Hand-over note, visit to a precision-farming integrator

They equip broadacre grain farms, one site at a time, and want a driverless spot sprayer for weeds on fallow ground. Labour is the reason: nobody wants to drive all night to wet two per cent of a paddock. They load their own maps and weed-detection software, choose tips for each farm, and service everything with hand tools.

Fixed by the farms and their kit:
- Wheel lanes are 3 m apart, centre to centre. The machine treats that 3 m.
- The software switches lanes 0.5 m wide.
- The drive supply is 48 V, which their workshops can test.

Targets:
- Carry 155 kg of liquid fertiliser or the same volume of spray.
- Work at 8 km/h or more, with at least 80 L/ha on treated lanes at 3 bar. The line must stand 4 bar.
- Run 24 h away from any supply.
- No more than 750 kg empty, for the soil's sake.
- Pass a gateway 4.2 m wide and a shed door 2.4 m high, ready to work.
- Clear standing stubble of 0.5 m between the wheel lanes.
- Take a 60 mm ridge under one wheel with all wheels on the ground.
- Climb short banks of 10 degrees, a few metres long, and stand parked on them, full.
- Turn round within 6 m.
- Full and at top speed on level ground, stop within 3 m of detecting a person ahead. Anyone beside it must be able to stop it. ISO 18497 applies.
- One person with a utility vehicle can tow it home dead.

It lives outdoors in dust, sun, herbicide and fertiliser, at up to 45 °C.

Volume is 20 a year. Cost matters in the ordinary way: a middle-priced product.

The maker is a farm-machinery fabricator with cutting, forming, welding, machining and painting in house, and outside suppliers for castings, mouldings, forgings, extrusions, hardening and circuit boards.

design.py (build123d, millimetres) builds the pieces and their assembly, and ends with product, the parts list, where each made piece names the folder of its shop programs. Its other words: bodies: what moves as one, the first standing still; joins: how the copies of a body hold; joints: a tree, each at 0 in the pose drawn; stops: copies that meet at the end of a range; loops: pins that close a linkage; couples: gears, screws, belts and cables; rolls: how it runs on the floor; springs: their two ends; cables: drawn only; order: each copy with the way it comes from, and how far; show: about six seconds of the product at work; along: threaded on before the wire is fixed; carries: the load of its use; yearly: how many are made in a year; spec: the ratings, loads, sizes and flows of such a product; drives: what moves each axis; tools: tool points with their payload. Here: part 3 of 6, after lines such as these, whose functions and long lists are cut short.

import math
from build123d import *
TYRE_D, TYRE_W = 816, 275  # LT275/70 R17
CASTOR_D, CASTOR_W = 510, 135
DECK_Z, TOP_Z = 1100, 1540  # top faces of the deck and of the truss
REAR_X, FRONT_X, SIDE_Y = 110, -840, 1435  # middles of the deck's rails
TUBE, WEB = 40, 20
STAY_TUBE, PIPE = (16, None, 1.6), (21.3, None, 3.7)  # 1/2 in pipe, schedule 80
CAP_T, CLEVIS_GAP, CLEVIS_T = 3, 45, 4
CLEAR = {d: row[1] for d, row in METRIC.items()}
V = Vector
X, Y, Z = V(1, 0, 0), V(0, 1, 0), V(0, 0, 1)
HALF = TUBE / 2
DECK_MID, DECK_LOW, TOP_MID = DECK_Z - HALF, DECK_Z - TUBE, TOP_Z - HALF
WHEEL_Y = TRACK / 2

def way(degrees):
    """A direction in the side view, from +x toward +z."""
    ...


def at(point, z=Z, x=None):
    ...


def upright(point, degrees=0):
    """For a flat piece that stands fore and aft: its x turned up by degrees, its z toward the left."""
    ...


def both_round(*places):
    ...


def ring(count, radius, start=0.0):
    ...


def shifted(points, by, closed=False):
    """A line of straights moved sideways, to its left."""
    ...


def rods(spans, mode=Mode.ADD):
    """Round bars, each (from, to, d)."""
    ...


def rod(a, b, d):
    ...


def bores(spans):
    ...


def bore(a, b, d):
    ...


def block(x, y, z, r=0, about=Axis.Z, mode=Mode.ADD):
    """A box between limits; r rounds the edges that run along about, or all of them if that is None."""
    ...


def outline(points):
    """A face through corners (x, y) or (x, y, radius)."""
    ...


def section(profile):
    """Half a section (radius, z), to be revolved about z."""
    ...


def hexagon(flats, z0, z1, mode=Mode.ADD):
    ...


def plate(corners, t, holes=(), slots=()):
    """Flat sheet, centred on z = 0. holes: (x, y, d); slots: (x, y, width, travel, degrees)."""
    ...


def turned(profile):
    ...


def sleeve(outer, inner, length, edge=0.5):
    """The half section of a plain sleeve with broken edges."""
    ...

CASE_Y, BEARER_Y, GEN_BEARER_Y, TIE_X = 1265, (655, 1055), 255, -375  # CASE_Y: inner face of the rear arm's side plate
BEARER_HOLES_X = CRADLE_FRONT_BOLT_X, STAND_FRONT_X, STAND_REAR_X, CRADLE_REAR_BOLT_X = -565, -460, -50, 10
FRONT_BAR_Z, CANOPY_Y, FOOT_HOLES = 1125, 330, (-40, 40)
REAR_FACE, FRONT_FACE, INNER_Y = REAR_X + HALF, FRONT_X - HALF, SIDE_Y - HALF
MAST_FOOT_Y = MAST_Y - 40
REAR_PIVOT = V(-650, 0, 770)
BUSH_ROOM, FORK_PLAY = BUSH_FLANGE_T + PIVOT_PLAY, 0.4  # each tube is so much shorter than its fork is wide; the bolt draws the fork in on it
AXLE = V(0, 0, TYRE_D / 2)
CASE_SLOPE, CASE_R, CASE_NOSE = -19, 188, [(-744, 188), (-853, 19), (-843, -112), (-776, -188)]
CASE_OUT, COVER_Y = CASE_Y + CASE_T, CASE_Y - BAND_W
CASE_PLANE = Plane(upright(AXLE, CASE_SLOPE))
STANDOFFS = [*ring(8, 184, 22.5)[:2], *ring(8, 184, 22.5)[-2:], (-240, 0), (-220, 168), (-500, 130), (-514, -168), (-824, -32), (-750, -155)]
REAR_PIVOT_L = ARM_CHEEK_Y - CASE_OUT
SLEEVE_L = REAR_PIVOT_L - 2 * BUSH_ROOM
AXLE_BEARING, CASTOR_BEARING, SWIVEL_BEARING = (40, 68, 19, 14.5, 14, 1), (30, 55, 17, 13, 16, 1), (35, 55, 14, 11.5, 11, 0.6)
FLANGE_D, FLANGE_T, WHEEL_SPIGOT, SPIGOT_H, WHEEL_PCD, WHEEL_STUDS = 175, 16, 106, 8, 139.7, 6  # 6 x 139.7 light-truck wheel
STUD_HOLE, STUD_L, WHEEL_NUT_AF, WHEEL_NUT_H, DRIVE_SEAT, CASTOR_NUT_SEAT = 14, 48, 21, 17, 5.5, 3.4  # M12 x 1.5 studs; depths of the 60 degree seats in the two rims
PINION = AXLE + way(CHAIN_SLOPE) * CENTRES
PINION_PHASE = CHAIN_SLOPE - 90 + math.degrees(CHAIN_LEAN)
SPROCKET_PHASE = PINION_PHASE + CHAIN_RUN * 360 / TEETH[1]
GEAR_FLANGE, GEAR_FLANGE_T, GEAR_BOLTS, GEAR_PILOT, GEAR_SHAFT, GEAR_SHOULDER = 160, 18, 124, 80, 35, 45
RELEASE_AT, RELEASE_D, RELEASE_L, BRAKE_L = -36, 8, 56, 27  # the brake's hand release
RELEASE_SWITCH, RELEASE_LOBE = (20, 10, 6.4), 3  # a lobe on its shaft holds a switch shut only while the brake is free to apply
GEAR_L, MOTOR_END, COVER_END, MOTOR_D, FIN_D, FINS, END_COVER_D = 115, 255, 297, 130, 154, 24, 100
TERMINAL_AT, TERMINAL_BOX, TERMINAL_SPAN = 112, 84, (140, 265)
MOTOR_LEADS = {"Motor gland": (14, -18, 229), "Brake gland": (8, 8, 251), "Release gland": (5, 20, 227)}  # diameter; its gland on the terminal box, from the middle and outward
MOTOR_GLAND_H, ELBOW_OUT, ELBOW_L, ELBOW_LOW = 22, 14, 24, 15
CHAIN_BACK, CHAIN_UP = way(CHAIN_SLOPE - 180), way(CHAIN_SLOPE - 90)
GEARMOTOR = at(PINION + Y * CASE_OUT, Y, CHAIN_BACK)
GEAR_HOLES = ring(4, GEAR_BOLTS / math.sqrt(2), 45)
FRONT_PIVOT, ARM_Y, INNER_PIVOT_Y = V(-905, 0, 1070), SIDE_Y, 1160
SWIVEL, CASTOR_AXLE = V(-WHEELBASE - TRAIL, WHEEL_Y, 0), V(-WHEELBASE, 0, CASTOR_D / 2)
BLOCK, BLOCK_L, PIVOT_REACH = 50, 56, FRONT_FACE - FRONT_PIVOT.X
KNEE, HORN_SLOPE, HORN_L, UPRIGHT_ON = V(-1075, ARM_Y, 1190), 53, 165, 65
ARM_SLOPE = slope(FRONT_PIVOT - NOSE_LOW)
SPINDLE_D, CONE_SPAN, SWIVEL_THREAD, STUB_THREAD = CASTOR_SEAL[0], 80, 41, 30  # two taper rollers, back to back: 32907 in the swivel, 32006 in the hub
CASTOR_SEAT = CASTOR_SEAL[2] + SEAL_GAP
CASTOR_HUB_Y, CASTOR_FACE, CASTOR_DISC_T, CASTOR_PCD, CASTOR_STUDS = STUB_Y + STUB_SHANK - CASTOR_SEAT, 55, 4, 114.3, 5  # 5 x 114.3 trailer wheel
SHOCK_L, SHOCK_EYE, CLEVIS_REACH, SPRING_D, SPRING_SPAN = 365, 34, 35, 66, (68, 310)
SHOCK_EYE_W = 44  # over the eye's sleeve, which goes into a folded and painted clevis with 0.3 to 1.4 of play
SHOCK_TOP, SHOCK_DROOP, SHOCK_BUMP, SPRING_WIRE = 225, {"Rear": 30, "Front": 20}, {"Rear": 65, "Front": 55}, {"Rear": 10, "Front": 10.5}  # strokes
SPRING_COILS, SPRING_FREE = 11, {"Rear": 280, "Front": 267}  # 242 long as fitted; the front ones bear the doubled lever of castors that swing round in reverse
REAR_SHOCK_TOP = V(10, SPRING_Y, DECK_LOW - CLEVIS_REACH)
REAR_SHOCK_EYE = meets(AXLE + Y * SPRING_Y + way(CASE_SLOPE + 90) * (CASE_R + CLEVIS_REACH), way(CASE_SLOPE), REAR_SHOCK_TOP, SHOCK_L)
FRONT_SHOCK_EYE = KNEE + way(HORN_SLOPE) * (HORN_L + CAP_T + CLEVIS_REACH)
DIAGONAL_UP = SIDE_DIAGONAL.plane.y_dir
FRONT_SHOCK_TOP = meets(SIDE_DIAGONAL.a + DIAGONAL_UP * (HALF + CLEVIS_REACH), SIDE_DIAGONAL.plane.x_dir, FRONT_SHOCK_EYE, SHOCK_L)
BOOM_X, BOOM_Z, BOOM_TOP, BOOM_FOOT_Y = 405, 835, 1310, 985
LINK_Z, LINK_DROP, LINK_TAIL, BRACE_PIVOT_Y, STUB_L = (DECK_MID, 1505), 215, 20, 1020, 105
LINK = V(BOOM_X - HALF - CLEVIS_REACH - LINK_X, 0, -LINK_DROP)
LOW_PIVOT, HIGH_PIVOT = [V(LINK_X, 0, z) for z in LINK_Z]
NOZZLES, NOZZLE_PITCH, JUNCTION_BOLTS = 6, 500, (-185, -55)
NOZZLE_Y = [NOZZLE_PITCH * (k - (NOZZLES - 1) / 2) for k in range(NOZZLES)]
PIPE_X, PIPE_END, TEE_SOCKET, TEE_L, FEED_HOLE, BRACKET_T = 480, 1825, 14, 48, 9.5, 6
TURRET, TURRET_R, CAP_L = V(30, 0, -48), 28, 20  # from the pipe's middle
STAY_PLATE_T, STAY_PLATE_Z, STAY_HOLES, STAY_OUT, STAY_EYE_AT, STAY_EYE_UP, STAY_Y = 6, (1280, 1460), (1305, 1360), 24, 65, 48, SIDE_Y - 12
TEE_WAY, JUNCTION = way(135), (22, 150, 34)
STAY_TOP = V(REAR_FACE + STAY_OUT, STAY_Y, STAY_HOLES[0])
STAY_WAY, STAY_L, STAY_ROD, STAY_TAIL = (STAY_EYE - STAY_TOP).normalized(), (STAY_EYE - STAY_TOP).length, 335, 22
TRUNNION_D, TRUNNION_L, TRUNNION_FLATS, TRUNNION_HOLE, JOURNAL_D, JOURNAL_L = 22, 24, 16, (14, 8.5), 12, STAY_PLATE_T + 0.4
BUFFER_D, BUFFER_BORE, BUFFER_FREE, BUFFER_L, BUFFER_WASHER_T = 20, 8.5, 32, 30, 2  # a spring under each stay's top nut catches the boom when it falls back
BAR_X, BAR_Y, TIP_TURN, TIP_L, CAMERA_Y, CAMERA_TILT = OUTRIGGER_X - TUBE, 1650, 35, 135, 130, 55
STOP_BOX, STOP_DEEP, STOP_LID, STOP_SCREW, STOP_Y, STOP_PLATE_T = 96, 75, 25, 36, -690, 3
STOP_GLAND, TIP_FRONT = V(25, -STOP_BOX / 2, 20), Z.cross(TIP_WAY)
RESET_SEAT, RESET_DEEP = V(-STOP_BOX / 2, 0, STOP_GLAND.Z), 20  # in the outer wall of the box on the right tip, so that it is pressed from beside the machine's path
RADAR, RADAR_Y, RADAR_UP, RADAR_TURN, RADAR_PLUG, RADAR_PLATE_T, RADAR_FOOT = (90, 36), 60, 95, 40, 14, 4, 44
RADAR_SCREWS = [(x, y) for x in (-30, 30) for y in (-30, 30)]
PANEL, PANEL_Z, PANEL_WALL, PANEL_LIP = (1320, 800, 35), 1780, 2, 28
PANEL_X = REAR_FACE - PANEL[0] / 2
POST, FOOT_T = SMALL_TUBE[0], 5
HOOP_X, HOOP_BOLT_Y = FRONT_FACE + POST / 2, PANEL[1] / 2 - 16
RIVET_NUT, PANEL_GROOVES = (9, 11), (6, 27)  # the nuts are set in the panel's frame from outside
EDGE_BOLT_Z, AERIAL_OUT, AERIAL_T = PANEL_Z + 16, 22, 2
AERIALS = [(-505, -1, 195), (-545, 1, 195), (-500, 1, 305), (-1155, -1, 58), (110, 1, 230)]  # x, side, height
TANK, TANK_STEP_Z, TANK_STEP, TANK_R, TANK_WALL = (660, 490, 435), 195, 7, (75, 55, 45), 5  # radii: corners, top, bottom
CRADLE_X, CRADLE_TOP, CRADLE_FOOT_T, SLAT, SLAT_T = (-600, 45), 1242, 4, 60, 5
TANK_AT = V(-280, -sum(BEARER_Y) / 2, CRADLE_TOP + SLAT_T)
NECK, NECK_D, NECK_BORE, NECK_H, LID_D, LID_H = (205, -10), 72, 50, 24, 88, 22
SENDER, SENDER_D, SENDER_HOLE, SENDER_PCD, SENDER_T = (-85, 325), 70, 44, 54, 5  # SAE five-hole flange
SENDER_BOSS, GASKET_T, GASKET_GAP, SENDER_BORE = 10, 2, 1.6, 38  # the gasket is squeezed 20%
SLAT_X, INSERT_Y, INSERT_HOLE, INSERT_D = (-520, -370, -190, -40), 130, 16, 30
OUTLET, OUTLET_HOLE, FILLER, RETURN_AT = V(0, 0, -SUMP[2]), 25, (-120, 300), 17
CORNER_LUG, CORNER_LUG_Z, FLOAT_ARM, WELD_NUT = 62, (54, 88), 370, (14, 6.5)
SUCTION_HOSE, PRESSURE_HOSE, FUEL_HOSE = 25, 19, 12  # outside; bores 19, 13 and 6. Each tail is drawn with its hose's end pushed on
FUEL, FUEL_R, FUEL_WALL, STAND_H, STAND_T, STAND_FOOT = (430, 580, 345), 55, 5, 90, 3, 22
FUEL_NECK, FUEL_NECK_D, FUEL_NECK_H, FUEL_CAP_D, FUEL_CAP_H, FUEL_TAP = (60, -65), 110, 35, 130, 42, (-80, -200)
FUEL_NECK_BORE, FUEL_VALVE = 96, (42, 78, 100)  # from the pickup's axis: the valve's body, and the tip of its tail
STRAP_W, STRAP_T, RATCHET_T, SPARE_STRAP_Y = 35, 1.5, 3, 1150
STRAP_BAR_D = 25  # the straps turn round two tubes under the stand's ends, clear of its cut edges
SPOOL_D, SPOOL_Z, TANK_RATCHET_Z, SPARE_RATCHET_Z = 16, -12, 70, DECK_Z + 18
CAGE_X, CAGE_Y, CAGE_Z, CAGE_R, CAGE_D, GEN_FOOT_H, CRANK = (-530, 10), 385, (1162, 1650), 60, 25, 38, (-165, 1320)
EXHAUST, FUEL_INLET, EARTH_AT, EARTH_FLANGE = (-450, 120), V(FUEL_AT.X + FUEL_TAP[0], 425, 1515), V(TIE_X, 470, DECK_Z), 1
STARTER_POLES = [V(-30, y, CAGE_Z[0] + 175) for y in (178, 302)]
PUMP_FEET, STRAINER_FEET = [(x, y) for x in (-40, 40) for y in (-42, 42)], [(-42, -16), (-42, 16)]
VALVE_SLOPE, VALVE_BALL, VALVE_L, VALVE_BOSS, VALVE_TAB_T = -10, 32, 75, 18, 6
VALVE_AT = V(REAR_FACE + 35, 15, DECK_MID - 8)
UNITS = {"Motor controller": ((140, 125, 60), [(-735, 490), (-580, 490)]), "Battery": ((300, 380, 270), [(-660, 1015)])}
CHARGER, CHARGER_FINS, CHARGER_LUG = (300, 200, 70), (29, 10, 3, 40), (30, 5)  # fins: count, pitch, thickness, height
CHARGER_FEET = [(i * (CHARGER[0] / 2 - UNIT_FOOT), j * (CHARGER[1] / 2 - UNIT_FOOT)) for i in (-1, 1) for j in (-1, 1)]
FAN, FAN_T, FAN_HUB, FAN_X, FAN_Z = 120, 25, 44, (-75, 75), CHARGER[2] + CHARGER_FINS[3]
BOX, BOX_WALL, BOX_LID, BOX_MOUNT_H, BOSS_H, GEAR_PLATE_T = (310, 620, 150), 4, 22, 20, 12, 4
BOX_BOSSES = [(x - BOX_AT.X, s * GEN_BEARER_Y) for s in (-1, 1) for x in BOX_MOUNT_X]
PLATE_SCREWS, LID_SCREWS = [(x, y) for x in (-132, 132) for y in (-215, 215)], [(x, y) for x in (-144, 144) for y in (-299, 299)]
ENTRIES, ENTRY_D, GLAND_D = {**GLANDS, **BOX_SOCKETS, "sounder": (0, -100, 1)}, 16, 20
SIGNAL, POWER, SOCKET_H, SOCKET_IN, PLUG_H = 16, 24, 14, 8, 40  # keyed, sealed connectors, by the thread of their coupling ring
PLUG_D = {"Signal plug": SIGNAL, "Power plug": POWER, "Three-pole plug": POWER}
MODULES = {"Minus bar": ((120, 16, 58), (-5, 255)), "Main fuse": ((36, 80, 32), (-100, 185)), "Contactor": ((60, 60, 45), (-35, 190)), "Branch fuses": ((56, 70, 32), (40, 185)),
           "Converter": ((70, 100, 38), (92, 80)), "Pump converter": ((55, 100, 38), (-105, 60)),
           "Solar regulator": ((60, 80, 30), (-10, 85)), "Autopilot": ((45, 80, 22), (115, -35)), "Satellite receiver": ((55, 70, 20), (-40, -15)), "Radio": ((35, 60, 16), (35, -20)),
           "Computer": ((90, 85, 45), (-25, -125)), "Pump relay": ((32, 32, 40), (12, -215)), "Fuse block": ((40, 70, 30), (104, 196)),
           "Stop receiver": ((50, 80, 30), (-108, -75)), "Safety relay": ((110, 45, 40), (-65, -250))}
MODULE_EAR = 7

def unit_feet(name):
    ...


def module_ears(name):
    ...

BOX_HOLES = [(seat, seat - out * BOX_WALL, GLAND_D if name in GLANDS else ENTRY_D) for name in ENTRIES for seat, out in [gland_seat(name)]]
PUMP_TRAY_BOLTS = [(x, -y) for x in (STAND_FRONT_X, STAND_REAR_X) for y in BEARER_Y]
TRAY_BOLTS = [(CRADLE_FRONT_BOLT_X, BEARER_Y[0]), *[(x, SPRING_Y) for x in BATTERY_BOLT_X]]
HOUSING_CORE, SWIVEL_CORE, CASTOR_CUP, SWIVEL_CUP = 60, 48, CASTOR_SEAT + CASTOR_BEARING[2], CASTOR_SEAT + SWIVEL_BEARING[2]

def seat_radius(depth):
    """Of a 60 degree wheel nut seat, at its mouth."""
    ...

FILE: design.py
def make_brake_lever():
    """A quarter turn lifts the brake's armature and stays there, for towing."""
    with BuildPart() as lever:
        with BuildSketch(Plane.XY.offset(COVER_END + 3.1)):
            with Locations((RELEASE_AT + RELEASE_L / 2, 0)):
                SlotCenterToCenter(RELEASE_L, 12)
        extrude(amount=4)
        foot = MOTOR_END + BRAKE_L + 0.1
        rod((RELEASE_AT, 0, foot), (RELEASE_AT, 0, COVER_END + 4), RELEASE_D)
        rod((RELEASE_AT, RELEASE_D / 2, foot), (RELEASE_AT, RELEASE_D / 2, foot + RELEASE_SWITCH[2]), 2 * RELEASE_LOBE)
    return lever.part


def make_release_switch():
    """On the brake's back; its plunger is drawn pressed in."""
    (length, width, high), tip, back = RELEASE_SWITCH, RELEASE_D / 2 + RELEASE_LOBE, MOTOR_END + BRAKE_L
    with BuildPart() as switch:
        block((RELEASE_AT - 6, RELEASE_AT - 6 + length), (tip + 1, tip + 1 + width), (back, back + high), 1)
        rod((RELEASE_AT, tip, back + high / 2), (RELEASE_AT, tip + 1, back + high / 2), 3)
    return switch.part


def make_motor_gland(name):
    """Its thread in the terminal box is left out."""
    d = MOTOR_LEADS[name][0]
    with BuildPart() as gland:
        revolve(section([(0, 0), (d / 2 + 4, 0), (d / 2 + 4, MOTOR_GLAND_H - 4), (d / 2 + 1, MOTOR_GLAND_H), (0, MOTOR_GLAND_H)]), Axis.Z)
        hexagon(d + 12, 0, 4)
        hexagon(d + 11, 8, MOTOR_GLAND_H - 6)
    return gland.part


def make_loop_elbow():
    """Turns the loop to the end cover downward from the terminal box's lid."""
    with BuildPart() as elbow:
        hexagon(19, 0, 4)
        block((-8, 8), (-8, 8), (4, ELBOW_OUT + 8), 5)
        rod((0, 0, ELBOW_OUT), (ELBOW_L, 0, ELBOW_OUT), 14)
        rod((ELBOW_L - 11, 0, ELBOW_OUT), (ELBOW_L - 2, 0, ELBOW_OUT), 19)
    return elbow.part


# ---------------------------------------------------------------- wheels; z points outward from the tyre's middle
RIM_R, RIM_LIP, RIM_HALF, RIM_DISC, RIVETS, RIVET_R, WINDOWS, TREAD_PITCHES, TREAD_DEPTH = 216, 231, 104, 16, 24, 217, 8, 40, 11
SIDE_RIBS = (362, 374)  # round the drive tyre's shoulders
CASTOR_RIM_R, CASTOR_LIP, CASTOR_HALF = 165, 182, 46
CASTOR_DISC = CASTOR_HUB_Y + CASTOR_FACE - WHEEL_Y


def carcass(R, half, bead, lip, seat, shoulder, thick):
    """Half the section of a tyre: crown, shoulders, side walls and beads."""
    middle = (R + lip) / 2
    skin = [(bead, seat), (lip, seat), (middle - (R - lip) / 8, half, (R - lip) / 2), (R - 5, half - 10, shoulder)]
    room = [(bead, seat - 12), (lip + 4, seat - 12), (middle - (R - lip) / 8, half - 11), (R - thick - 8, half - 26), (R - thick, half - 50)]
    other = lambda points: [(p[0], -p[1], *p[2:]) for p in points[::-1]]
    return section(skin + [(R, half / 3), (R, -half / 3)] + other(skin) + other(room)[::-1] + room[::-1])


def make_drive_tyre():
    R, half = TYRE_D / 2, TYRE_W / 2
    zigzag = [(30, -half - 5), (22, -92), (-20, -48), (20, 0), (-20, 48), (22, 92), (30, half + 5)]  # mud tread
    grooves = [[(x + w, y) for x, y in line] + [(x - w, y) for x, y in line[::-1]] for line, w in ((zigzag[:3], 7), (zigzag[4:], 7), ([(-8, -42), (24, 0), (-8, 42)], 8))]
    with BuildPart() as tyre:
        revolve(carcass(R, half + 3, RIM_R, RIM_LIP, RIM_HALF, 30, 22), Axis.Z)
        for s in (-1, 1):
            for radius in SIDE_RIBS:
                revolve(section([(radius - 3, s * (half - 9)), (radius + 3, s * (half - 9)), (radius + 1.5, s * (half - 1)), (radius - 1.5, s * (half - 1))]), Axis.Z)
        cuts = [Solid.extrude(Plane((R - TREAD_DEPTH - 6 * (k < 2), 0, 0), Y, X) * outline(groove).face(), X * 25) for k, groove in enumerate(grooves)]
        add([cut.rotate(Axis.Z, 360 * k / TREAD_PITCHES) for k in range(TREAD_PITCHES) for cut in cuts], mode=Mode.SUBTRACT)
    return tyre.part


def make_drive_rim():
    R, w = RIM_R, RIM_HALF
    with BuildPart() as rim:
        revolve(section([(WHEEL_SPIGOT / 2, 0), (92, 0), (120, 22), (R - 26, 40), (R - 26, -40), (R - 8, -62), (R - 8, -w - 8), (RIM_LIP, -w - 8), (RIM_LIP, -w), (R, -w), (R, -58), (R - 18, -36), (R - 18, 58),
                         (R, 72), (R, w), (RIM_LIP, w), (RIM_LIP, w + 11, 3), (R - 12, w + 11, 3), (R - 14, 78), (R - 30, 62), (112, 48), (92, RIM_DISC), (WHEEL_SPIGOT / 2, RIM_DISC)]), Axis.Z)
        with BuildSketch():
            with PolarLocations(0, WINDOWS, 180 / WINDOWS):
                add(outline([(108, 0, 9), (R - 32, -50, 9), (R - 28, 0), (R - 32, 50, 9)]))
        extrude(amount=w, mode=Mode.SUBTRACT)
        revolve(section([(WHEEL_SPIGOT / 2, RIM_DISC), (WHEEL_SPIGOT / 2 + 2, RIM_DISC), (46, 88), (40, 96), (0, 96), (0, 93), (38, 93), (43, 87)]), Axis.Z)  # centre cap
        rod((R - 24, 0, 58), (R - 36, 0, 98), 9)  # tyre valve
        with Locations((0, 0, RIM_DISC)), PolarLocations(WHEEL_PCD / 2, WHEEL_STUDS):
            CounterSinkHole(STUD_HOLE / 2, seat_radius(DRIVE_SEAT), RIM_DISC + 1, 60)
    return rim.part


def make_rim_rivets():
    with BuildPart() as rivets:
        with Locations((0, 0, RIM_HALF + 11)), PolarLocations(RIVET_R, RIVETS, 10):
            Cone(5.5, 4, 5, align=(Align.CENTER, Align.CENTER, Align.MIN))
    return rivets.part


def make_castor_tyre():
    R = CASTOR_D / 2
    with BuildPart() as tyre:
        revolve(carcass(R, CASTOR_W / 2 + 3, CASTOR_RIM_R, CASTOR_LIP, CASTOR_HALF, 18, 14), Axis.Z)
        for z in (-36, -13, 13, 36):
            revolve(section([(R - 8, z - 2), (R + 1, z - 3.5), (R + 1, z + 3.5), (R - 8, z + 2)]), Axis.Z, mode=Mode.SUBTRACT)
    return tyre.part


def make_castor_rim():
    R, w, z, t = CASTOR_RIM_R, CASTOR_HALF, CASTOR_DISC, CASTOR_DISC_T
    with BuildPart() as rim:
        revolve(section([(36, z), (76, z), (100, z + 16), (120, z + 16), (R - 19, 0), (R - 19, -16), (R - 3, -28), (R - 3, -w - 3), (CASTOR_LIP - 3, -w - 3), (CASTOR_LIP - 3, -w - 8), (CASTOR_LIP, -w - 8), (CASTOR_LIP, -w), (R, -w),
                         (R, -26), (R - 16, -14), (R - 16, 14), (R, 26), (R, w), (CASTOR_LIP, w), (CASTOR_LIP, w + 8), (CASTOR_LIP - 3, w + 8), (CASTOR_LIP - 3, w + 3), (R - 3, w + 3), (R - 3, 28), (R - 19, 16),
                         (R - 19, 6), (121, z + 16 + t), (99, z + 16 + t), (75, z + t), (36, z + t)]), Axis.Z)
        with Locations((0, 0, z + t)), PolarLocations(CASTOR_PCD / 2, CASTOR_STUDS):
            CounterSinkHole(STUD_HOLE / 2, seat_radius(CASTOR_NUT_SEAT), t + 1, 60)
    return rim.part


HUB_L = CASTOR_SEAT + CONE_SPAN + 10


def make_castor_hub():
    r, far = CASTOR_BEARING[1] / 2, CASTOR_SEAT + CONE_SPAN - CASTOR_BEARING[2]
    with BuildPart() as hub:
        revolve(section([(r, 0), (35, 0), (37, CASTOR_FACE - 14), (72, CASTOR_FACE - 11), (72, CASTOR_FACE), (35.8, CASTOR_FACE), (33, HUB_L), (r, HUB_L), (r, far), (SWIVEL_CORE / 2, far),
                         (SWIVEL_CORE / 2, CASTOR_CUP), (r, CASTOR_CUP)]), Axis.Z)
        rods([((x, y, CASTOR_FACE), (x, y, CASTOR_FACE + 22), 12) for x, y in ring(CASTOR_STUDS, CASTOR_PCD / 2)])
    return hub.part


def make_dust_cap():
    r = CASTOR_BEARING[1] / 2
    return turned([(r - 1, -6), (r, -6), (r, 0), (r + 2, 0), (r + 2, 1.5), (r - 1, 1.5), (r - 1, 26, 8), (0, 26), (0, 25), (r - 2, 25, 7), (r - 2, 0)])


# ---------------------------------------------------------------- coil-over units
PISTON_T, DAMPER_D, DAMPER_BORE, DAMPER_ROD = 14, 40, 34, 14


def shock_eye(z):
    half = SHOCK_EYE_W / 2
    rod((0, 4 - half, z), (0, half - 4, z), SHOCK_EYE)
    rod((0, -half, z), (0, half, z), 20)
    bore((0, -half, z), (0, half, z), 12.1)


def make_damper():
    seat = SPRING_SPAN[0]
    rings = [(r, z + dz) for z in (seat - 30, seat - 18) for r, dz in ((DAMPER_D / 2, 0), (26, 0), (26, 8), (DAMPER_D / 2, 8))]
    with BuildPart() as body:
        revolve(section([(0, 10), (10, 10), (10, 26), (DAMPER_D / 2, 36), *rings, (DAMPER_D / 2, seat - 6), (SPRING_D / 2, seat - 6), (SPRING_D / 2, seat), (DAMPER_D / 2, seat), (DAMPER_D / 2, SHOCK_TOP),
                         (DAMPER_ROD / 2 + 0.05, SHOCK_TOP), (DAMPER_ROD / 2 + 0.05, SHOCK_TOP - 10), (DAMPER_BORE / 2, SHOCK_TOP - 10), (DAMPER_BORE / 2, seat), (0, seat)]), Axis.Z)
        shock_eye(0)
    return body.part


def make_damper_rod(end):
    seat, piston, top = SPRING_SPAN[1], DAMPER_BORE / 2 - 0.05, SHOCK_TOP - 10 - SHOCK_DROOP[end]
    with BuildPart() as piece:
        revolve(section([(0, top - PISTON_T), (piston, top - PISTON_T), (piston, top), (DAMPER_ROD / 2, top), (DAMPER_ROD / 2, seat), (SPRING_D / 2, seat), (SPRING_D / 2, seat + 4),
                         (10, seat + 14), (10, SHOCK_L - 10), (0, SHOCK_L - 10)]), Axis.Z)
        shock_eye(SHOCK_L)
    return piece.part


def make_bump_stop(end):
    tip = SHOCK_TOP + SHOCK_BUMP[end]
    return turned([(DAMPER_ROD / 2, tip), (14, tip), (19, SPRING_SPAN[1]), (DAMPER_ROD / 2, SPRING_SPAN[1])])


def make_spring(end):
    wire, (low, high) = SPRING_WIRE[end], SPRING_SPAN
    pitch = (high - low - wire) / SPRING_COILS
    path = Edge.make_helix(pitch, pitch * SPRING_COILS, (SPRING_D - wire) / 2, center=(0, 0, low + wire / 2))
    with BuildPart() as coil:
        with BuildSketch(Plane(path @ 0, z_dir=path % 0)):
            Circle(wire / 2)
        sweep(path=path, is_frenet=True)
    return coil.part


def make_stay_rod():
    return turned([(0, -STAY_ROD), (4, -STAY_ROD), (4, 0), (0, 0)])


def make_stay_buffer():
    """Squeezed between the top nut and the trunnion, harder than the boom's weight pulls, so that the boom keeps its height."""
    return turned(sleeve(BUFFER_D, BUFFER_BORE, BUFFER_L))


# ---------------------------------------------------------------- spray fittings
CLAMP_SCREW, CLAMP_EAR, CLIP_W = 21, 7, 9
CAP_WAYS = {"white": -Z, "red": V(0, -math.sqrt(3), 1) / 2, "black": V(0, math.sqrt(3), 1) / 2}


def make_nozzle_body():
    """Saddle on the pipe, stem, valve barrel and three-way turret; the bore leads to the lowest cap."""
    axis = V(0, 0, TURRET.Z)
    with BuildPart() as body:
        rod((0, -13, 0), (0, 13, 0), 33)
        block((-22, CLAMP_SCREW + 7), (-10, 10), (-CLAMP_EAR, CLAMP_EAR), 4)
        rod((0, 0, 0), (0, 0, HALF), 15)
        rod((0, 0, 0), axis, 20)
        rod(axis - X * 22, TURRET, 26)
        rod(TURRET - X * 15, TURRET + X * 15, 38)
        rods([(TURRET, TURRET + out * (TURRET_R + 8), 17) for out in CAP_WAYS.values()])
        bore((0, -14, 0), (0, 14, 0), PIPE[0])
        block((0, CLAMP_SCREW + 8), (-14, 14), (-0.75, 0.75), mode=Mode.SUBTRACT)
        bores([((CLAMP_SCREW, 0, 0), (CLAMP_SCREW, 0, CLAMP_EAR), CLEAR[4]), ((CLAMP_SCREW, 0, -CLAMP_EAR), (CLAMP_SCREW, 0, 0), 4)])
        bore((0, 0, 12), (0, 0, HALF), 6)
        bore((0, 0, 0), axis, 8)
        bore(axis - X * 22, TURRET + X * 4, 8)
        bore(TURRET, TURRET - Z * (TURRET_R + 8), 7)
    return body.part


def make_nozzle_valve():
    axis = V(0, 0, TURRET.Z)
    with BuildPart() as valve:
        rod(axis - X * 14, axis - X * 32, 32)
        bore(axis - X * 14, axis - X * 22, 26)
        rod(axis - X * 32, axis - X * 68, 28)
        rod(axis - X * 68, axis - X * 76, 14)
        block((-62, -42), (-9, 9), (TURRET.Z, TURRET.Z + 20), 3)
    return valve.part


def make_nozzle_cap(d):
    with BuildPart() as piece:
        revolve(section([(8.5, 0), (d / 2, 0), (d / 2, CAP_L - 4, 3), (7, CAP_L - 4), (6, CAP_L + 2), (1, CAP_L + 2), (1, CAP_L - 2), (3.5, 8), (8.5, 8)]), Axis.Z)
        with Locations((0, 0, 6)), PolarLocations(d / 2 + 1, 2):
            Box(5, 4, 12)
    return piece.part


def make_pipe_tee():
    with BuildPart() as tee:
        rod((0, -TEE_L, 0), (0, TEE_L, 0), 32)
        rods([((0, s * (TEE_L - 20), 0), (0, s * TEE_L, 0), 38) for s in (-1, 1)])
        rod((0, 0, 0), (0, 0, 48), 32)
        rod((0, 0, 48), (0, 0, 70), PRESSURE_HOSE)
        bore((0, -TEE_L, 0), (0, TEE_L, 0), PIPE[0] - 2 * PIPE[2])
        bore((0, 0, 0), (0, 0, 70), 13)
        bores([((0, s * TEE_SOCKET, 0), (0, s * TEE_L, 0), PIPE[0]) for s in (-1, 1)])
    return tee.part


def make_valve_junction():
    """Six-way distributor for the nozzle valves."""
    deep, length, high = JUNCTION
    with BuildPart() as box:
        block((-deep, 0), (-length / 2, length / 2), (-high / 2, high / 2), 4, Axis.X)
        bores([((-deep, y, 0), (0, y, 0), CLEAR[6]) for y in (JUNCTION_BOLTS[k] - sum(JUNCTION_BOLTS) / 2 for k in (0, 1))])
    return box.part


def make_pipe_cap():
    return turned([(0, 0), (PIPE[0] / 2, 0), (PIPE[0] / 2, -22), (14, -22), (14, -16), (16, -16), (16, 4), (12, 10), (0, 10)])


def make_hose_clip(d):
    with BuildPart() as clip:
        rod((0, 0, 0), (0, 0, CLIP_W), d + 1.4)
        block((d / 2 - 1, d / 2 + 8), (-5, 5), (0, CLIP_W), 2, Axis.Y)  # worm housing
        Hole(d / 2)
    return clip.part


def make_ball_valve():
    """Elbow entry from the right, ball body along x, hose tail; an M8 boss on the left."""
    with BuildPart() as valve:
        rod((0, 0, 0), (0, 55, 0), PRESSURE_HOSE)
        rod((0, -VALVE_BOSS, 0), (0, 22, 0), 32)
        rod((0, 0, 0), (VALVE_BALL + 20, 0, 0), 30)
        rod((VALVE_BALL - 13, 0, 0), (VALVE_BALL + 13, 0, 0), 38)
        rod((VALVE_BALL, 0, 0), (VALVE_BALL, 0, 30), 14)
        rod((VALVE_BALL, 0, 0), (VALVE_L, 0, 0), PRESSURE_HOSE)
        bore((0, 0, 0), (0, 55, 0), 10)
        bore((0, 0, 0), (VALVE_L, 0, 0), 10)
        bore((0, -VALVE_BOSS, 0), (0, -6, 0), 8)
    return valve.part


def make_valve_lever():
    return plate([(-10, -9, 6), (110, -9, 6), (110, 9, 6), (-10, 9, 6)], 6)


def make_pump():
    with BuildPart() as pump:
        block((-52, 52), (-52, 52), (0, 8), 8)
        block((-40, 40), (-25, 25), (8, 25))
        rod((-110, 0, 58), (40, 0, 58), 82)
        block((40, 95), (-46, 46), (12, 104), 22, Axis.X)
        block((95, 118), (-20, 20), (38, 78), 5, Axis.X)
        rods([((68, 0, 58), (68, 75, 58), SUCTION_HOSE), ((68, 0, 58), (68, -75, 58), PRESSURE_HOSE)])
        bores([((x, y, 0), (x, y, 8), 5) for x, y in PUMP_FEET])
    return pump.part


def make_strainer():
    with BuildPart() as strainer:
        block((-54, -30), (-26, 26), (0, 8), 3)
        block((-54, -48), (-26, 26), (8, 100))
        block((-54, 0), (-18, 18), (88, 112))
        rod((0, 0, 52), (0, 0, 128), 64)
        rod((0, 0, 8), (0, 0, 52), 52)
        rod((0, -62, 92), (0, 55, 92), SUCTION_HOSE)
        bores([((x, y, 0), (x, y, 8), 5) for x, y in STRAINER_FEET])
    return strainer.part


REGULATOR_OUT, TRANSDUCER = (V(0, -28, 62), V(52, -48, 46)), V(0, 42, 115)


def make_regulator():
    """Relief valve with its knob, pressure filter, gauge and pressure transducer on one manifold."""
    with BuildPart() as unit:
        block((-18, 18), (-18, 18), (0, 50), 4)
        rod((0, -85, 62), (0, 60, 62), 36)
        rod((0, 0, 62), (0, 0, 105), 28)
        rod((0, 0, 105), (0, 0, 122), 40)
        rod((0, -58, 8), (0, -58, 62), 44)
        rod((0, -110, 62), (0, -85, 62), PRESSURE_HOSE)
        rod(*REGULATOR_OUT, PRESSURE_HOSE)
        rod((0, 30, 62), (0, 85, 62), PRESSURE_HOSE)
        rod((0, TRANSDUCER.Y, 62), TRANSDUCER, 20)
        rod((0, -58, 62), (0, -58, 95), 10)
        rod((-11, -58, 112), (11, -58, 112), 44)
        bore((0, 0, 0), (0, 0, 18), 8)
    return unit.part


def screw_cap(outer, neck, high, deep, flutes=0):
    with BuildPart() as lid:
        revolve(section([(0, 0), (neck / 2, 0), (neck / 2, -deep), (outer / 2 - 2, -deep), (outer / 2, high - deep - 9), (outer / 2, high - deep, 4), (0, high - deep)]), Axis.Z)
        if flutes:
            bores([((x, y, 8 - deep), (x, y, high), 18) for x, y in ring(flutes, outer / 2 + 5)])
    return lid.part


def filler_neck(d, high, hole):
    r = hole / 2
    return turned([(r - 3, -TANK_WALL), (r, -TANK_WALL), (r, 0), (d / 2 + 3, 0), (d / 2 + 3, 3), (d / 2, 3), (d / 2, high), (d / 2 - 6, high), (d / 2 - 6, 8), (r - 3, 4)])


def make_tank_neck():
    return filler_neck(NECK_D, NECK_H, NECK_BORE)


def make_fuel_neck():
    return filler_neck(FUEL_NECK_D, FUEL_NECK_H, FUEL_NECK_BORE)


def make_tank_lid():
    return screw_cap(LID_D, NECK_D, LID_H + 4, LID_H - 2)


def make_fuel_cap():
    return screw_cap(FUEL_CAP_D, FUEL_NECK_D, FUEL_CAP_H, FUEL_NECK_H - 8, flutes=12)


def make_tank_insert():
    return turned([(4, -SLAT_T), (INSERT_D / 2, -SLAT_T), (INSERT_D / 2, 0), (INSERT_HOLE / 2, 0), (INSERT_HOLE / 2, 16), (0, 16), (0, 12), (4, 12)])


def tank_elbow(hole, d, dip=TANK_WALL):
    with BuildPart() as elbow:
        rod((0, 0, -dip), (0, 0, 0), d - 3)
        rod((0, 0, -TANK_WALL), (0, 0, 0), hole)
        rod((0, 0, 0), (0, 0, 4), hole + 20)
        rod((0, 0, 4), (0, 0, 32 + d / 2), d + 6)
        rod((0, 0, 32), (55, 0, 32), d)
        bore((0, 0, -dip), (0, 0, 32), d - 6)
        bore((0, 0, 32), (55, 0, 32), d - 6)
    return elbow.part


def make_tank_outlet():
    return tank_elbow(OUTLET_HOLE, SUCTION_HOSE)


def make_fuel_pickup():
    return tank_elbow(INSERT_HOLE, FUEL_HOSE, dip=FUEL[2] - 15)


def make_fuel_valve():
    """Screws onto the pickup, and is open only while the engine is told to run."""
    (start, end, tip), z = FUEL_VALVE, 32
    with BuildPart() as valve:
        block((start, end), (-12, 12), (z - 12, z + 12), 3)
        rod(((start + end) / 2, 0, z + 12), ((start + end) / 2, 0, z + 44), 26)  # coil
        rod((end, 0, z), (tip, 0, z), FUEL_HOSE)
        bores([((start, 0, z), (55, 0, z), FUEL_HOSE), ((start, 0, z), (tip, 0, z), FUEL_HOSE - 6)])
    return valve.part


def make_fill_coupling():
    """Cam-lock adapter 3/4 in to EN 14420-7: its plug stands free for 32 mm, beyond the side tail for the relief valve's return."""
    with BuildPart() as coupling:
        revolve(section([(9, -TANK_WALL), (OUTLET_HOLE / 2, -TANK_WALL), (OUTLET_HOLE / 2, 0), (24, 0), (24, 4), (16, 4), (16, 32), (19, 32), (19, 38), (16, 38), (16, 52), (13, 57), (16, 62),
                         (16, 69), (15, 70), (9, 70)]), Axis.Z)
        rod((-12, 0, RETURN_AT), (-45, 0, RETURN_AT), PRESSURE_HOSE)
        bore((0, 0, RETURN_AT), (-45, 0, RETURN_AT), 12)
    return coupling.part


def make_sender_boss():
    with BuildPart() as boss:
        rods([((0, 0, 0), (0, 0, SENDER_BOSS), SENDER_D), ((0, 0, -TANK_WALL), (0, 0, 0), SENDER_HOLE)])
        Hole(SENDER_BORE / 2)
        bores([((x, y, 1.5), (x, y, SENDER_BOSS), 5) for x, y in ring(5, SENDER_PCD / 2)])
    return boss.part


def make_sender_gasket():
    with BuildPart() as gasket:
        Cylinder(SENDER_D / 2, GASKET_T)
        Hole(SENDER_BORE / 2)
        with PolarLocations(SENDER_PCD / 2, 5):
            Hole(CLEAR[5] / 2)
    return gasket.part


def make_level_sender():
    """The float's arm swings from level, with the tank full, down to the floor."""
    with BuildPart() as sender:
        rod((0, 0, 0), (0, 0, SENDER_T), SENDER_D)
        rod((0, 0, SENDER_T), (0, 0, SENDER_T + 9), 24)
        rods([((0, 0, -40), (0, 0, 0), SENDER_BORE - 2), ((0, 0, -FLOAT_ARM), (0, 0, -40), 4), ((0, 0, -FLOAT_ARM - 50), (0, 0, -FLOAT_ARM), SENDER_BORE - 6)])
        with PolarLocations(SENDER_PCD / 2, 5):
            Hole(CLEAR[5] / 2)
    return sender.part


def wound_end(back, z):
    """The turn of webbing on the spool of a ratchet whose back lies at y = back."""
    with BuildSketch() as turn:
        with Locations((back - RATCHET_T - STRAP_T - SPOOL_D / 2, z + SPOOL_Z)):
            Circle(SPOOL_D / 2 + 1)
            Circle(SPOOL_D / 2, mode=Mode.SUBTRACT)
    return turn.sketch


def make_tank_strap():
    side, top, low = FUEL[1] / 2, FUEL[2], -STAND_T - STRAP_BAR_D
    line = [(-side - RATCHET_T, low, STRAP_BAR_D / 2), (side, low, STRAP_BAR_D / 2), (side, top, 25), (-side - RATCHET_T, top, 25)]
    with BuildPart() as loop:
        with BuildSketch(Plane.YZ):
            add(outline([(p.X, p.Y, r + STRAP_T) for p, (_, _, r) in zip(shifted([q[:2] for q in line], -STRAP_T, True), line)]))
            add(outline(line), mode=Mode.SUBTRACT)
            add(wound_end(-side, TANK_RATCHET_Z))
        extrude(amount=STRAP_W / 2, both=True)
    return loop.part


def make_spare_strap():
    """Round the top rail and the rear rail, with its tail hanging."""
    high = TOP_Z - DECK_LOW
    with BuildPart() as loop:
        with BuildSketch(Plane.YZ):
            with Locations((-RATCHET_T / 2, 0)):
                RectangleRounded(TUBE + RATCHET_T + 2 * STRAP_T, high + 2 * STRAP_T, 4 + STRAP_T)
                RectangleRounded(TUBE + RATCHET_T, high, 4, mode=Mode.SUBTRACT)
            with Locations((-HALF - RATCHET_T - STRAP_T / 2, -high / 2 - 45)):
                Rectangle(STRAP_T, 120)
            add(wound_end(-HALF, SPARE_RATCHET_Z - DECK_LOW - high / 2))
        extrude(amount=STRAP_W / 2, both=True)
    return loop.part


def make_ratchet():
    with BuildPart() as ratchet:
        half = STRAP_W / 2 + 0.5
        block((-half - 2.5, half + 2.5), (-24, 0), (-50, 50), 8, Axis.X)
        block((-half, half), (-24, -RATCHET_T), (-50, 50), mode=Mode.SUBTRACT)
        rods([((-half, -RATCHET_T - STRAP_T - d / 2, z), (half, -RATCHET_T - STRAP_T - d / 2, z), d) for z, d in ((SPOOL_Z, SPOOL_D), (34, 8))])
    return ratchet.part


# ---------------------------------------------------------------- generator, from the deck's middle line at its top face
def up(z):
    return z - DECK_Z


def make_generator_cage():
    low, high = map(up, CAGE_Z)
    with BuildPart() as cage:
        for x in CAGE_X:
            with BuildSketch(Plane.YZ.offset(x), mode=Mode.PRIVATE) as hoop:
                with Locations((0, (low + high) / 2)):
                    RectangleRounded(2 * CAGE_Y, high - low, CAGE_R)
            with BuildSketch(Plane((x, 0, low), z_dir=Y)):
                Circle(CAGE_D / 2)
            sweep(path=(Plane.YZ.offset(x) * hoop.sketch_local).wire())
            block((x - 3, x + 3), (-CAGE_Y, CAGE_Y), (up(1420), up(1452)))
        for s in (-1, 1):
            rod((CAGE_X[0], s * CAGE_Y, high - 90), (CAGE_X[1], s * CAGE_Y, high - 90), CAGE_D - 5)
            block(CAGE_X, (s * GEN_BEARER_Y - 25, s * GEN_BEARER_Y + 25), (GEN_FOOT_H, low + 8))
    return cage.part


def make_generator_foot():
    with BuildPart() as foot:
        revolve(section([(0, 20), (4, 20), (4, 0), (20, 0), (20, 6), (15, 14), (15, 26), (20, 32), (20, GEN_FOOT_H), (0, GEN_FOOT_H)]), Axis.Z)
    return foot.part


def make_engine():
    x, z, bed = CRANK[0], up(CRANK[1]), up(CAGE_Z[0]) + 8
    with BuildPart() as engine:
        block((x - 150, x + 125), (-290, -60), (bed, z + 95), 25, Axis.Y)
        rod((x, -345, z), (x, -290, z), 285)  # fan cover
        fillet(engine.edges().filter_by(GeomType.CIRCLE).sort_by(Axis.Y)[0], 22)
        block((x - 310, x - 140), (-240, -110), (z - 10, z + 100), 12, Axis.X)  # cylinder and head
        with Locations((x - 233, -175, z + 45)), GridLocations(18, 0, 7, 1):
            Box(6, 174, 154)  # cooling fins
        block((x - 330, x - 190), (-375, -240), (z + 5, z + 115), 18, None)  # air cleaner
        block((x - 330, x - 170), (-110, 230), (z - 20, z + 120), 45, Axis.Y)  # silencer
        rods([((*EXHAUST, z + 20), (*EXHAUST, 0), 28), ((*EXHAUST, 10), (*EXHAUST, -60), 44)])  # tail pipe and spark arrester lead down through the deck
    return engine.part


def make_recoil_starter():
    x, z = CRANK[0], up(CRANK[1])
    with BuildPart() as starter:
        rod((x, -385, z), (x, -345, z), 185)
        fillet(starter.edges().sort_by(Axis.Y)[0], 18)
        bores([((x + dx, -385, z + dz), (x + dx, -378, z + dz), 16) for dx, dz in ring(12, 56)])
    return starter.part


def make_starter_motor():
    x, z = CRANK[0] + 125, up(CRANK[1])
    with BuildPart() as starter:
        block((x, x + 18), (-255, -115), (z - 95, z + 40), 10, Axis.X)
        rod((x + 18, -262, z - 45), (x + 18, -135, z - 45), 58)
        block((x, x + 40), (-235, -190), (z + 40, z + 75), 5, Axis.X)
        with Locations((x + 26, -215, z - 45)), GridLocations(0, 16, 1, 5):
            Box(52, 6, 70)
        block((x - 30, x), (-270, -110), (z - 100, z + 80), mode=Mode.SUBTRACT)
    return starter.part


def make_alternator():
    x, z, bed = CRANK[0], up(CRANK[1]), up(CAGE_Z[0]) + 8
    with BuildPart() as alternator:
        rod((x, -60, z), (x, 30, z), 230)
        rod((x, 30, z), (x, 345, z), 196)
        fillet(alternator.edges().sort_by(Axis.Y)[-1], 20)
        block((x - 80, x + 80), (235, 275), (bed, z))
        block((x - 90, x + 135), (70, 350), (z + 75, z + 145), 8, Axis.Y)  # socket box
    return alternator.part


def make_generator_tank():
    top = up(CAGE_Z[1])
    with BuildPart() as piece:
        block((CAGE_X[0] + 22, CAGE_X[1] - 22), (10 - CAGE_Y, CAGE_Y - 10), (top - 180, top - 4), 30, None)
        block((CAGE_X[0] + 16, CAGE_X[1] - 16), (4 - CAGE_Y, CAGE_Y - 4), (top - 39, top - 36), 36)  # seam
        rod((-330, 120, top - 4), (-330, 120, top + 14), 70)
        inlet = FUEL_INLET - Z * DECK_Z
        rods([(inlet - Y * 55, inlet - Y * 24, 42), (inlet - Y * 24, inlet, FUEL_HOSE)])  # lift pump for the remote tank
    return piece.part


def make_starter_battery():
    bed = up(CAGE_Z[0]) + 8
    with BuildPart() as battery:
        block((-60, -4), (160, 320), (bed, bed + 140), 4)
        block((-62, -4), (158, 322), (bed + 140, bed + 155), 4)
        rods([(pole - Z * (DECK_Z + 12), pole - Z * DECK_Z, 14) for pole in STARTER_POLES])
        block((-24, -10), (196, 284), (bed + 155, bed + 175), 5, Axis.X)  # handle
        block((-24, -10), (204, 276), (bed + 155, bed + 168), mode=Mode.SUBTRACT)
        rods([((-44, y, bed + 155), (-44, y, bed + 159), 12) for y in range(200, 281, 16)])  # cell plugs
    return battery.part


def make_generator_plate():
    with BuildPart() as piece:
        block((CAGE_X[1] + 3, CAGE_X[1] + 6), (-200, 200), (up(1400), up(1452)), 4, Axis.X)
    return piece.part


# ---------------------------------------------------------------- canopy, aerials and boxes
def make_panel_frame():
    length, width, high = PANEL
    with BuildPart() as frame:
        Box(length, width, high, align=(Align.CENTER, Align.CENTER, Align.MIN))
        block((PANEL_WALL - length / 2, length / 2 - PANEL_WALL), (PANEL_WALL - width / 2, width / 2 - PANEL_WALL), (PANEL_WALL, high - PANEL_WALL), mode=Mode.SUBTRACT)
        Box(length - 2 * PANEL_LIP, width - 2 * PANEL_LIP, high, mode=Mode.SUBTRACT)
        block((10 - length / 2, length / 2 - 10), (10 - width / 2, width / 2 - 10), (high / 2, high), mode=Mode.SUBTRACT)
        for z in PANEL_GROOVES:
            with BuildSketch(Plane.XY.offset(z)):
                Rectangle(length, width)
                Rectangle(length - 1.2, width - 1.2, mode=Mode.SUBTRACT)
            extrude(amount=2, mode=Mode.SUBTRACT)
        z = EDGE_BOLT_Z - PANEL_Z
        for s in (-1, 1):
            rods([((end * length / 2, s * (width / 2 - 14), z), (end * (length / 2 + 2.5), s * (width / 2 - 14), z), 8) for end in (-1, 1)])  # heads of the corner screws
            bore((length / 2 - 4, s * CANOPY_Y, z), (length / 2, s * CANOPY_Y, z), RIVET_NUT[0])
            bore((HOOP_X - PANEL_X, s * HOOP_BOLT_Y, 0), (HOOP_X - PANEL_X, s * HOOP_BOLT_Y, 4), RIVET_NUT[0])
        bores([((x - PANEL_X, s * (width / 2 - 4), z), (x - PANEL_X, s * width / 2, z), RIVET_NUT[0]) for x, s, _ in AERIALS])
    return frame.part


def make_panel_glass():
    length, width, high = PANEL
    with BuildPart() as glass:
        block((PANEL_WALL - length / 2, length / 2 - PANEL_WALL), (PANEL_WALL - width / 2, width / 2 - PANEL_WALL), (high - PANEL_WALL - 4, high - PANEL_WALL))
        block((-200, -110), (60, 180), (high - 30, high - PANEL_WALL - 4), 6)  # junction box
    return glass.part


def make_aerial(high, foot, tip):
    return turned([(0, -14), (5, -14), (5, 0), (foot / 2, 0), (foot / 2, 0.6 * high), (tip / 2, high), (0, high)])


def make_stop_aerial():
    high = AERIALS[4][2]
    return turned([(0, -14), (5, -14), (5, 0), (7, 0), (7, 8), (2, 16), (2, high), (0, high)])


def make_camera():
    with BuildPart() as camera:
        block((-24, 24), (-24, 24), (0, 62), 6)
        rod((0, 0, 62), (0, 0, 80), 32)
        bores([((0, y, 0), (0, y, 10), 5) for y in (-15, 15)])
    return camera.part


def make_safety_radar():
    half, deep = RADAR[0] / 2, RADAR[1]
    with BuildPart() as radar:
        block((-half, half), (-half, half), (0, deep), 10)
        chamfer(radar.edges().group_by(Axis.Z)[-1], 4)
        rod((half, 0, deep / 2), (half + RADAR_PLUG, 0, deep / 2), 16)
        bores([((x, y, 0), (x, y, 10), 5) for x, y in RADAR_SCREWS])
    return radar.part


def make_stop_box():
    half, deep = STOP_BOX / 2, STOP_DEEP - STOP_LID
    with BuildPart() as box:
        block((-half, half), (-half, half), (0, deep), 6)
        block((3 - half, half - 3), (3 - half, half - 3), (3, deep), 3, mode=Mode.SUBTRACT)
        for s in (-1, 1):
            rod((0, s * STOP_SCREW, 0), (0, s * STOP_SCREW, 16), 12)
            bore((0, s * STOP_SCREW, 0), (0, s * STOP_SCREW, 13), 5)
        bore(STOP_GLAND, STOP_GLAND + Y * 3, 16)
    return box.part

def make_reset_box():
    """A stop box with its side entry opened."""
    plain = make_stop_box()
    with BuildPart() as box:
        add(plain)
        bore(RESET_SEAT, RESET_SEAT + X * 3, ENTRY_D)
    return box.part


def make_stop_lid():
    half, deep = STOP_BOX / 2, STOP_DEEP - STOP_LID
    with BuildPart() as lid:
        block((-half, half), (-half, half), (deep, STOP_DEEP), 6)
        chamfer(lid.edges().group_by(Axis.Z)[0] + lid.edges().group_by(Axis.Z)[-1], 1.5)
        block((3 - half, half - 3), (3 - half, half - 3), (deep, STOP_DEEP - 3), 3, mode=Mode.SUBTRACT)
        for x, y in ring(4, (half - 9) * math.sqrt(2), 45):  # captive screws, sunk in the corners
            rod((x, y, deep), (x, y, STOP_DEEP), 13)
            bore((x, y, STOP_DEEP - 4), (x, y, STOP_DEEP), 9)
            rod((x, y, STOP_DEEP - 4), (x, y, STOP_DEEP - 1.5), 7)
        rod((0, 0, STOP_DEEP), (0, 0, STOP_DEEP + 11), 30)
        Hole(22 / 2)  # 22 mm control station hole
    return lid.part


def make_stop_button():
    return turned([(0, -45), (15, -45), (15, -3), (10.9, -3), (10.9, 15), (15, 15), (20, 19), (20, 32, 8), (0, 35)])


SMALL, SINGLE, TRIPLE = PLUG_D
SOCKETS_ON = {  # x, y, plug
    "Motor controller": [(-45, -35, SINGLE), (-10, -35, SINGLE), (35, -35, SMALL), (-30, 35, TRIPLE), (30, 35, SMALL), (52, 0, SMALL), (10, 0, SMALL), (-50, 0, SMALL)],  # plus, minus, CAN, motor, brake, CAN on, stop, stop on
    "Battery": [(-110, -145, SINGLE), (-60, -145, SINGLE), (-10, -145, SINGLE), (40, -145, SINGLE), (-110, -90, SMALL)]}  # plus, minus, charge plus, charge minus, solar
CHARGER_SOCKETS = [(V(x, -CHARGER[1] / 2, CHARGER[2] / 2), kind) for x, kind in ((-110, SINGLE), (-55, SINGLE), (0, TRIPLE))]  # underneath: plus, minus, mains
ISOLATOR = (-90, 120, 44)


def keyed(d, play, z0, z1, mode):
    """A connector's insert with its flat, which lets it mate one way only."""
    radius = d / 2 - 2.5 - play
    with BuildSketch(Plane.XY.offset(z0), mode=Mode.PRIVATE) as insert:
        Circle(radius)
        with Locations((2 * radius - 1.5, 0)):
            Rectangle(2 * radius, 2 * radius, mode=Mode.SUBTRACT)
    add(Solid.extrude((Pos(0, 0, z0) * insert.sketch_local).face(), Z * (z1 - z0)), mode=mode)


def socket(d):
    with BuildPart() as barrel:
        rod((0, 0, 0), (0, 0, SOCKET_H), d)
        keyed(d, 0, 5, SOCKET_H, Mode.SUBTRACT)
    return barrel.part


def make_plug(d):
    r = d / 2
    with BuildPart() as piece:
        revolve(section([(r, 4), (r + 3, 4), (r + 3, 20), (r, 24), (r - 1.5, PLUG_H), (0, PLUG_H), (0, SOCKET_H), (r, SOCKET_H)]), Axis.Z)
        keyed(d, 0.1, 6, SOCKET_H, Mode.ADD)
    return piece.part


def make_box_socket():
    barrel = socket(SIGNAL)
    with BuildPart() as piece:
        add(barrel)
        rod((0, 0, -SOCKET_IN), (0, 0, 0), ENTRY_D)
        hexagon(19, 0, 3)
    return piece.part


def make_reset_button():
    return turned([(0, -RESET_DEEP), (ENTRY_D / 2, -RESET_DEEP), (ENTRY_D / 2, 0), (10, 0), (10, 3), (6, 3), (6, 6), (0, 6)])


def make_sounder():
    return turned([(0, -SOCKET_IN), (ENTRY_D / 2, -SOCKET_IN), (ENTRY_D / 2, 0), (21, 0), (21, 24, 3), (5, 24), (5, 16), (0, 16)])


def finned_unit(name, ribs):
    (length, width, high), barrels = UNITS[name][0], {kind: socket(d) for kind, d in PLUG_D.items()}
    with BuildPart() as unit:
        block((-length / 2, length / 2), (-width / 2, width / 2), (0, high), 8)
        if ribs:
            with Locations((0, 0, high)), GridLocations(length / (ribs + 1), width, ribs, 2):
                Box(6, 12, 2 * high - 16, mode=Mode.SUBTRACT)
        else:
            x, y, d = ISOLATOR
            rod((x, y, high), (x, y, high + 10), d)
            block((x - d / 2, x + d / 2), (y - 5, y + 5), (high + 10, high + 28), 4)
        add([Pos(x, y, high) * barrels[kind] for x, y, kind in SOCKETS_ON[name]])
        bores([((x, y, 0), (x, y, 14), 6) for x, y in unit_feet(name)])
    return unit.part


def make_motor_controller():
    return finned_unit("Motor controller", 9)


def make_charger():
    (length, width, high), (count, pitch, t, tall), barrel = CHARGER, CHARGER_FINS, socket(POWER)
    with BuildPart() as charger:
        block((-length / 2, length / 2), (-width / 2, width / 2), (0, high), 8)
        with Locations((0, 0, high + tall / 2)), GridLocations(pitch, 0, count, 1):
            Box(t, width, tall)
        add([at(seat, -Y) * barrel for seat, _ in CHARGER_SOCKETS])
        bores([((x, y, 0), (x, y, 14), 6) for x, y in CHARGER_FEET])
    return charger.part


def make_charger_fan():
    """Frame, impeller and finger guard are drawn as one."""
    with BuildPart() as fan:
        Box(FAN, FAN, FAN_T, align=(Align.CENTER, Align.CENTER, Align.MIN))
        fillet(fan.edges().filter_by(Axis.Z), 6)
        Hole(FAN / 2 - 2)
        rod((0, 0, 2), (0, 0, FAN_T), FAN_HUB)
        with Locations(*[Rot(0, 0, 360 * k / 7) * Pos(FAN_HUB / 2 + 15, 0, FAN_T / 2) * Rot(40, 0, 0) for k in range(7)]):
            Box(36, 22, 1.5)
        with BuildSketch(Plane.XY.offset(FAN_T)):
            for radius in range(FAN // 2 - 7, FAN_HUB // 2, -7):
                Circle(radius + 0.8)
                Circle(radius - 0.8, mode=Mode.SUBTRACT)
            with PolarLocations(0, 2, 45, 180):
                Rectangle(FAN * 1.2, 3)
        extrude(amount=1.6)
    return fan.part


def make_battery():
    return finned_unit("Battery", 0)


def make_control_box():
    (length, width, high), wall = BOX, BOX_WALL
    with BuildPart() as box:
        block((-length / 2, length / 2), (-width / 2, width / 2), (0, high), 10)
        block((wall - length / 2, length / 2 - wall), (wall - width / 2, width / 2 - wall), (wall, high), 6, mode=Mode.SUBTRACT)
        rods([((x, y, 1), (x, y, top), d) for spots, top, d in ((BOX_BOSSES, wall + BOSS_H - 2, 16), (PLATE_SCREWS, wall + BOSS_H, 14), (LID_SCREWS, high, 15)) for x, y in spots])
        bores([((x, y, z0), (x, y, z1), d) for spots, z0, z1, d in ((BOX_BOSSES, 0, 11, 6), (PLATE_SCREWS, wall, wall + BOSS_H, 5), (LID_SCREWS, high - 15, high, 5)) for x, y in spots])
        bores(BOX_HOLES)
    return box.part


def make_control_lid():
    (length, width, high), wall = BOX, BOX_WALL
    with BuildPart() as lid:
        block((-length / 2, length / 2), (-width / 2, width / 2), (high, high + BOX_LID), 10)
        block((wall - length / 2, length / 2 - wall), (wall - width / 2, width / 2 - wall), (high, high + BOX_LID - wall), 6, mode=Mode.SUBTRACT)
        for x, y in LID_SCREWS:
            rod((x, y, high), (x, y, high + BOX_LID), 15)
            bore((x, y, high), (x, y, high + BOX_LID), CLEAR[5])
    return lid.part


def make_module(name):
    """A cased unit on the gear plate, with an ear at each end."""
    length, width, high = MODULES[name][0]
    with BuildPart() as module:
        block((-length / 2, length / 2), (-width / 2, width / 2), (0, high), 4)
        block((-7, 7), (-width / 2 - MODULE_EAR - 6, width / 2 + MODULE_EAR + 6), (0, 3), 3)
        bores([((x, y, 0), (x, y, 3), CLEAR[4]) for x, y in module_ears(name)])
    return module.part


# ---------------------------------------------------------------- where the copies stand; the left side's come first
def half_turn(centre, place):
    return Pos(centre) * Rot(0, 0, 180) * Pos(-centre) * place


def across(member, y, *ys):
    """Copies of a member that is drawn at y, at each of ys on both sides."""
    return [Pos(0, s * other - y, 0) * member.place for s in (-1, 1) for other in ys]


def cap_on(member, end):
    out = member.plane.x_dir * (1 if end else -1)
    return at((member.b if end else member.a) + out * (CAP_T / 2), out, member.plane.y_dir)


def on_axle(far, out=1):
    return at(AXLE + Y * (CASE_Y + far), Y * out, way(SPROCKET_PHASE))


def on_pinion(far, out=1):
    return at(PINION + Y * (CASE_Y + far), Y * out, way(PINION_PHASE))


def on_swivel(z, out=1):
    return at(SWIVEL + Z * z, Z * out, X)


def on_stub(y, out=1):
    return at(CASTOR_AXLE + Y * y, Y * out, X)


def on_stay(far, out=1):
    return at(STAY_TOP - Y * (STAY_PLATE_T / 2 + TRUNNION_HOLE[0]) + STAY_WAY * far, STAY_WAY * out, STAY_WAY.cross(Y))


def round_of(place, spots):
    return [place * Pos(x, y, 0) for x, y in spots]


def heads(pins, half):
    return both_round(*[at(p + Y * half, Y) for p in pins])


def tails(pins, half):
    return both_round(*[at(p - Y * half, -Y) for p in pins])


def on_level(spots, z, out=1):
    return [at((x, y, z), Z * out) for x, y in spots]


DECK_CENTRE, CRADLE_CENTRE = V((FRONT_X + REAR_X) / 2, 0, 0), V(sum(CRADLE_X) / 2, TANK_AT.Y, 0)
FRONT_PINS = [FRONT_PIVOT + Y * y for y in (ARM_Y, INNER_PIVOT_Y)]
PIVOT_ENDS = [at(p + Y * (s * length / 2), Y * s) for p, length in ((REAR_PIVOT + Y * (CASE_OUT + REAR_PIVOT_L / 2), SLEEVE_L), *[(p, BLOCK_L) for p in FRONT_PINS]) for s in (-1, 1)]
SLEEVE_AT, BLOCK_AT = at(REAR_PIVOT + Y * (CASE_OUT + BUSH_ROOM), Y), [upright(p, ARM_SLOPE) for p in FRONT_PINS]
SHOCK_PINS = [REAR_SHOCK_TOP, FRONT_SHOCK_TOP, REAR_SHOCK_EYE, FRONT_SHOCK_EYE, HIGH_PIVOT + Y * SIDE_Y, HIGH_PIVOT + LINK + Y * SIDE_Y]
SHOCK_OUT = [-Z, DIAGONAL_UP, way(CASE_SLOPE + 90), way(HORN_SLOPE), X]
LINK_PINS = [LOW_PIVOT + Y * SIDE_Y, LOW_PIVOT + Y * BRACE_PIVOT_Y, LOW_PIVOT + LINK + Y * SIDE_Y]
STANDOFF_SPOTS = [CASE_PLANE.from_local_coords((u, v, 0)) for u, v in STANDOFFS]
GEAR_SPOTS = [(GEARMOTOR * Pos(x, y, GEAR_FLANGE_T)).position for x, y in GEAR_HOLES]
TERMINAL_LID = (GEARMOTOR * Pos(TERMINAL_AT, 0, TERMINAL_SPAN[1] + 2.5)).position
MOTOR_ENTRIES = {name: PINION + CHAIN_BACK * (TERMINAL_AT + along) + CHAIN_UP * (TERMINAL_BOX / 2) + Y * (CASE_OUT + out) for name, (_, along, out) in MOTOR_LEADS.items()}
PIPE_SPOTS = [V(PIPE_X, y, BOOM_Z) for y in NOZZLE_Y]
JUNCTION_AT = V(BOOM_X - HALF, sum(JUNCTION_BOLTS) / 2, BOOM_Z)
VALVE = at(VALVE_AT, way(VALVE_SLOPE + 90), way(VALVE_SLOPE))
CAMERA_WAY = way(90 + CAMERA_TILT)
CAMERA_SEATS = [V(BAR_X - 45, s * CAMERA_Y, FRONT_BAR_Z + HALF + 1.5) + CAMERA_WAY * 48 for s in (-1, 1)]
CAMERA_LOOK = way(180 + CAMERA_TILT)
FOOT_BOLTS = [V(REAR_X, CANOPY_Y + dy, TOP_MID) for dy in FOOT_HOLES], [V(FRONT_X, MAST_FOOT_Y - dy, TOP_MID) for dy in (0, 80)]
EDGE_BOLTS = [(V(REAR_FACE, s * CANOPY_Y, EDGE_BOLT_Z), X, FOOT_T) for s in (-1, 1)] + [(V(x, s * PANEL[1] / 2, EDGE_BOLT_Z), Y * s, AERIAL_T) for x, s, _ in AERIALS]
CRADLE_BOLTS = [(x, -y) for x in (CRADLE_FRONT_BOLT_X, CRADLE_REAR_BOLT_X) for y in BEARER_Y]
DECK_BOLTS = PUMP_TRAY_BOLTS + TRAY_BOLTS + [(x, -y) for x, y in PUMP_TRAY_BOLTS]
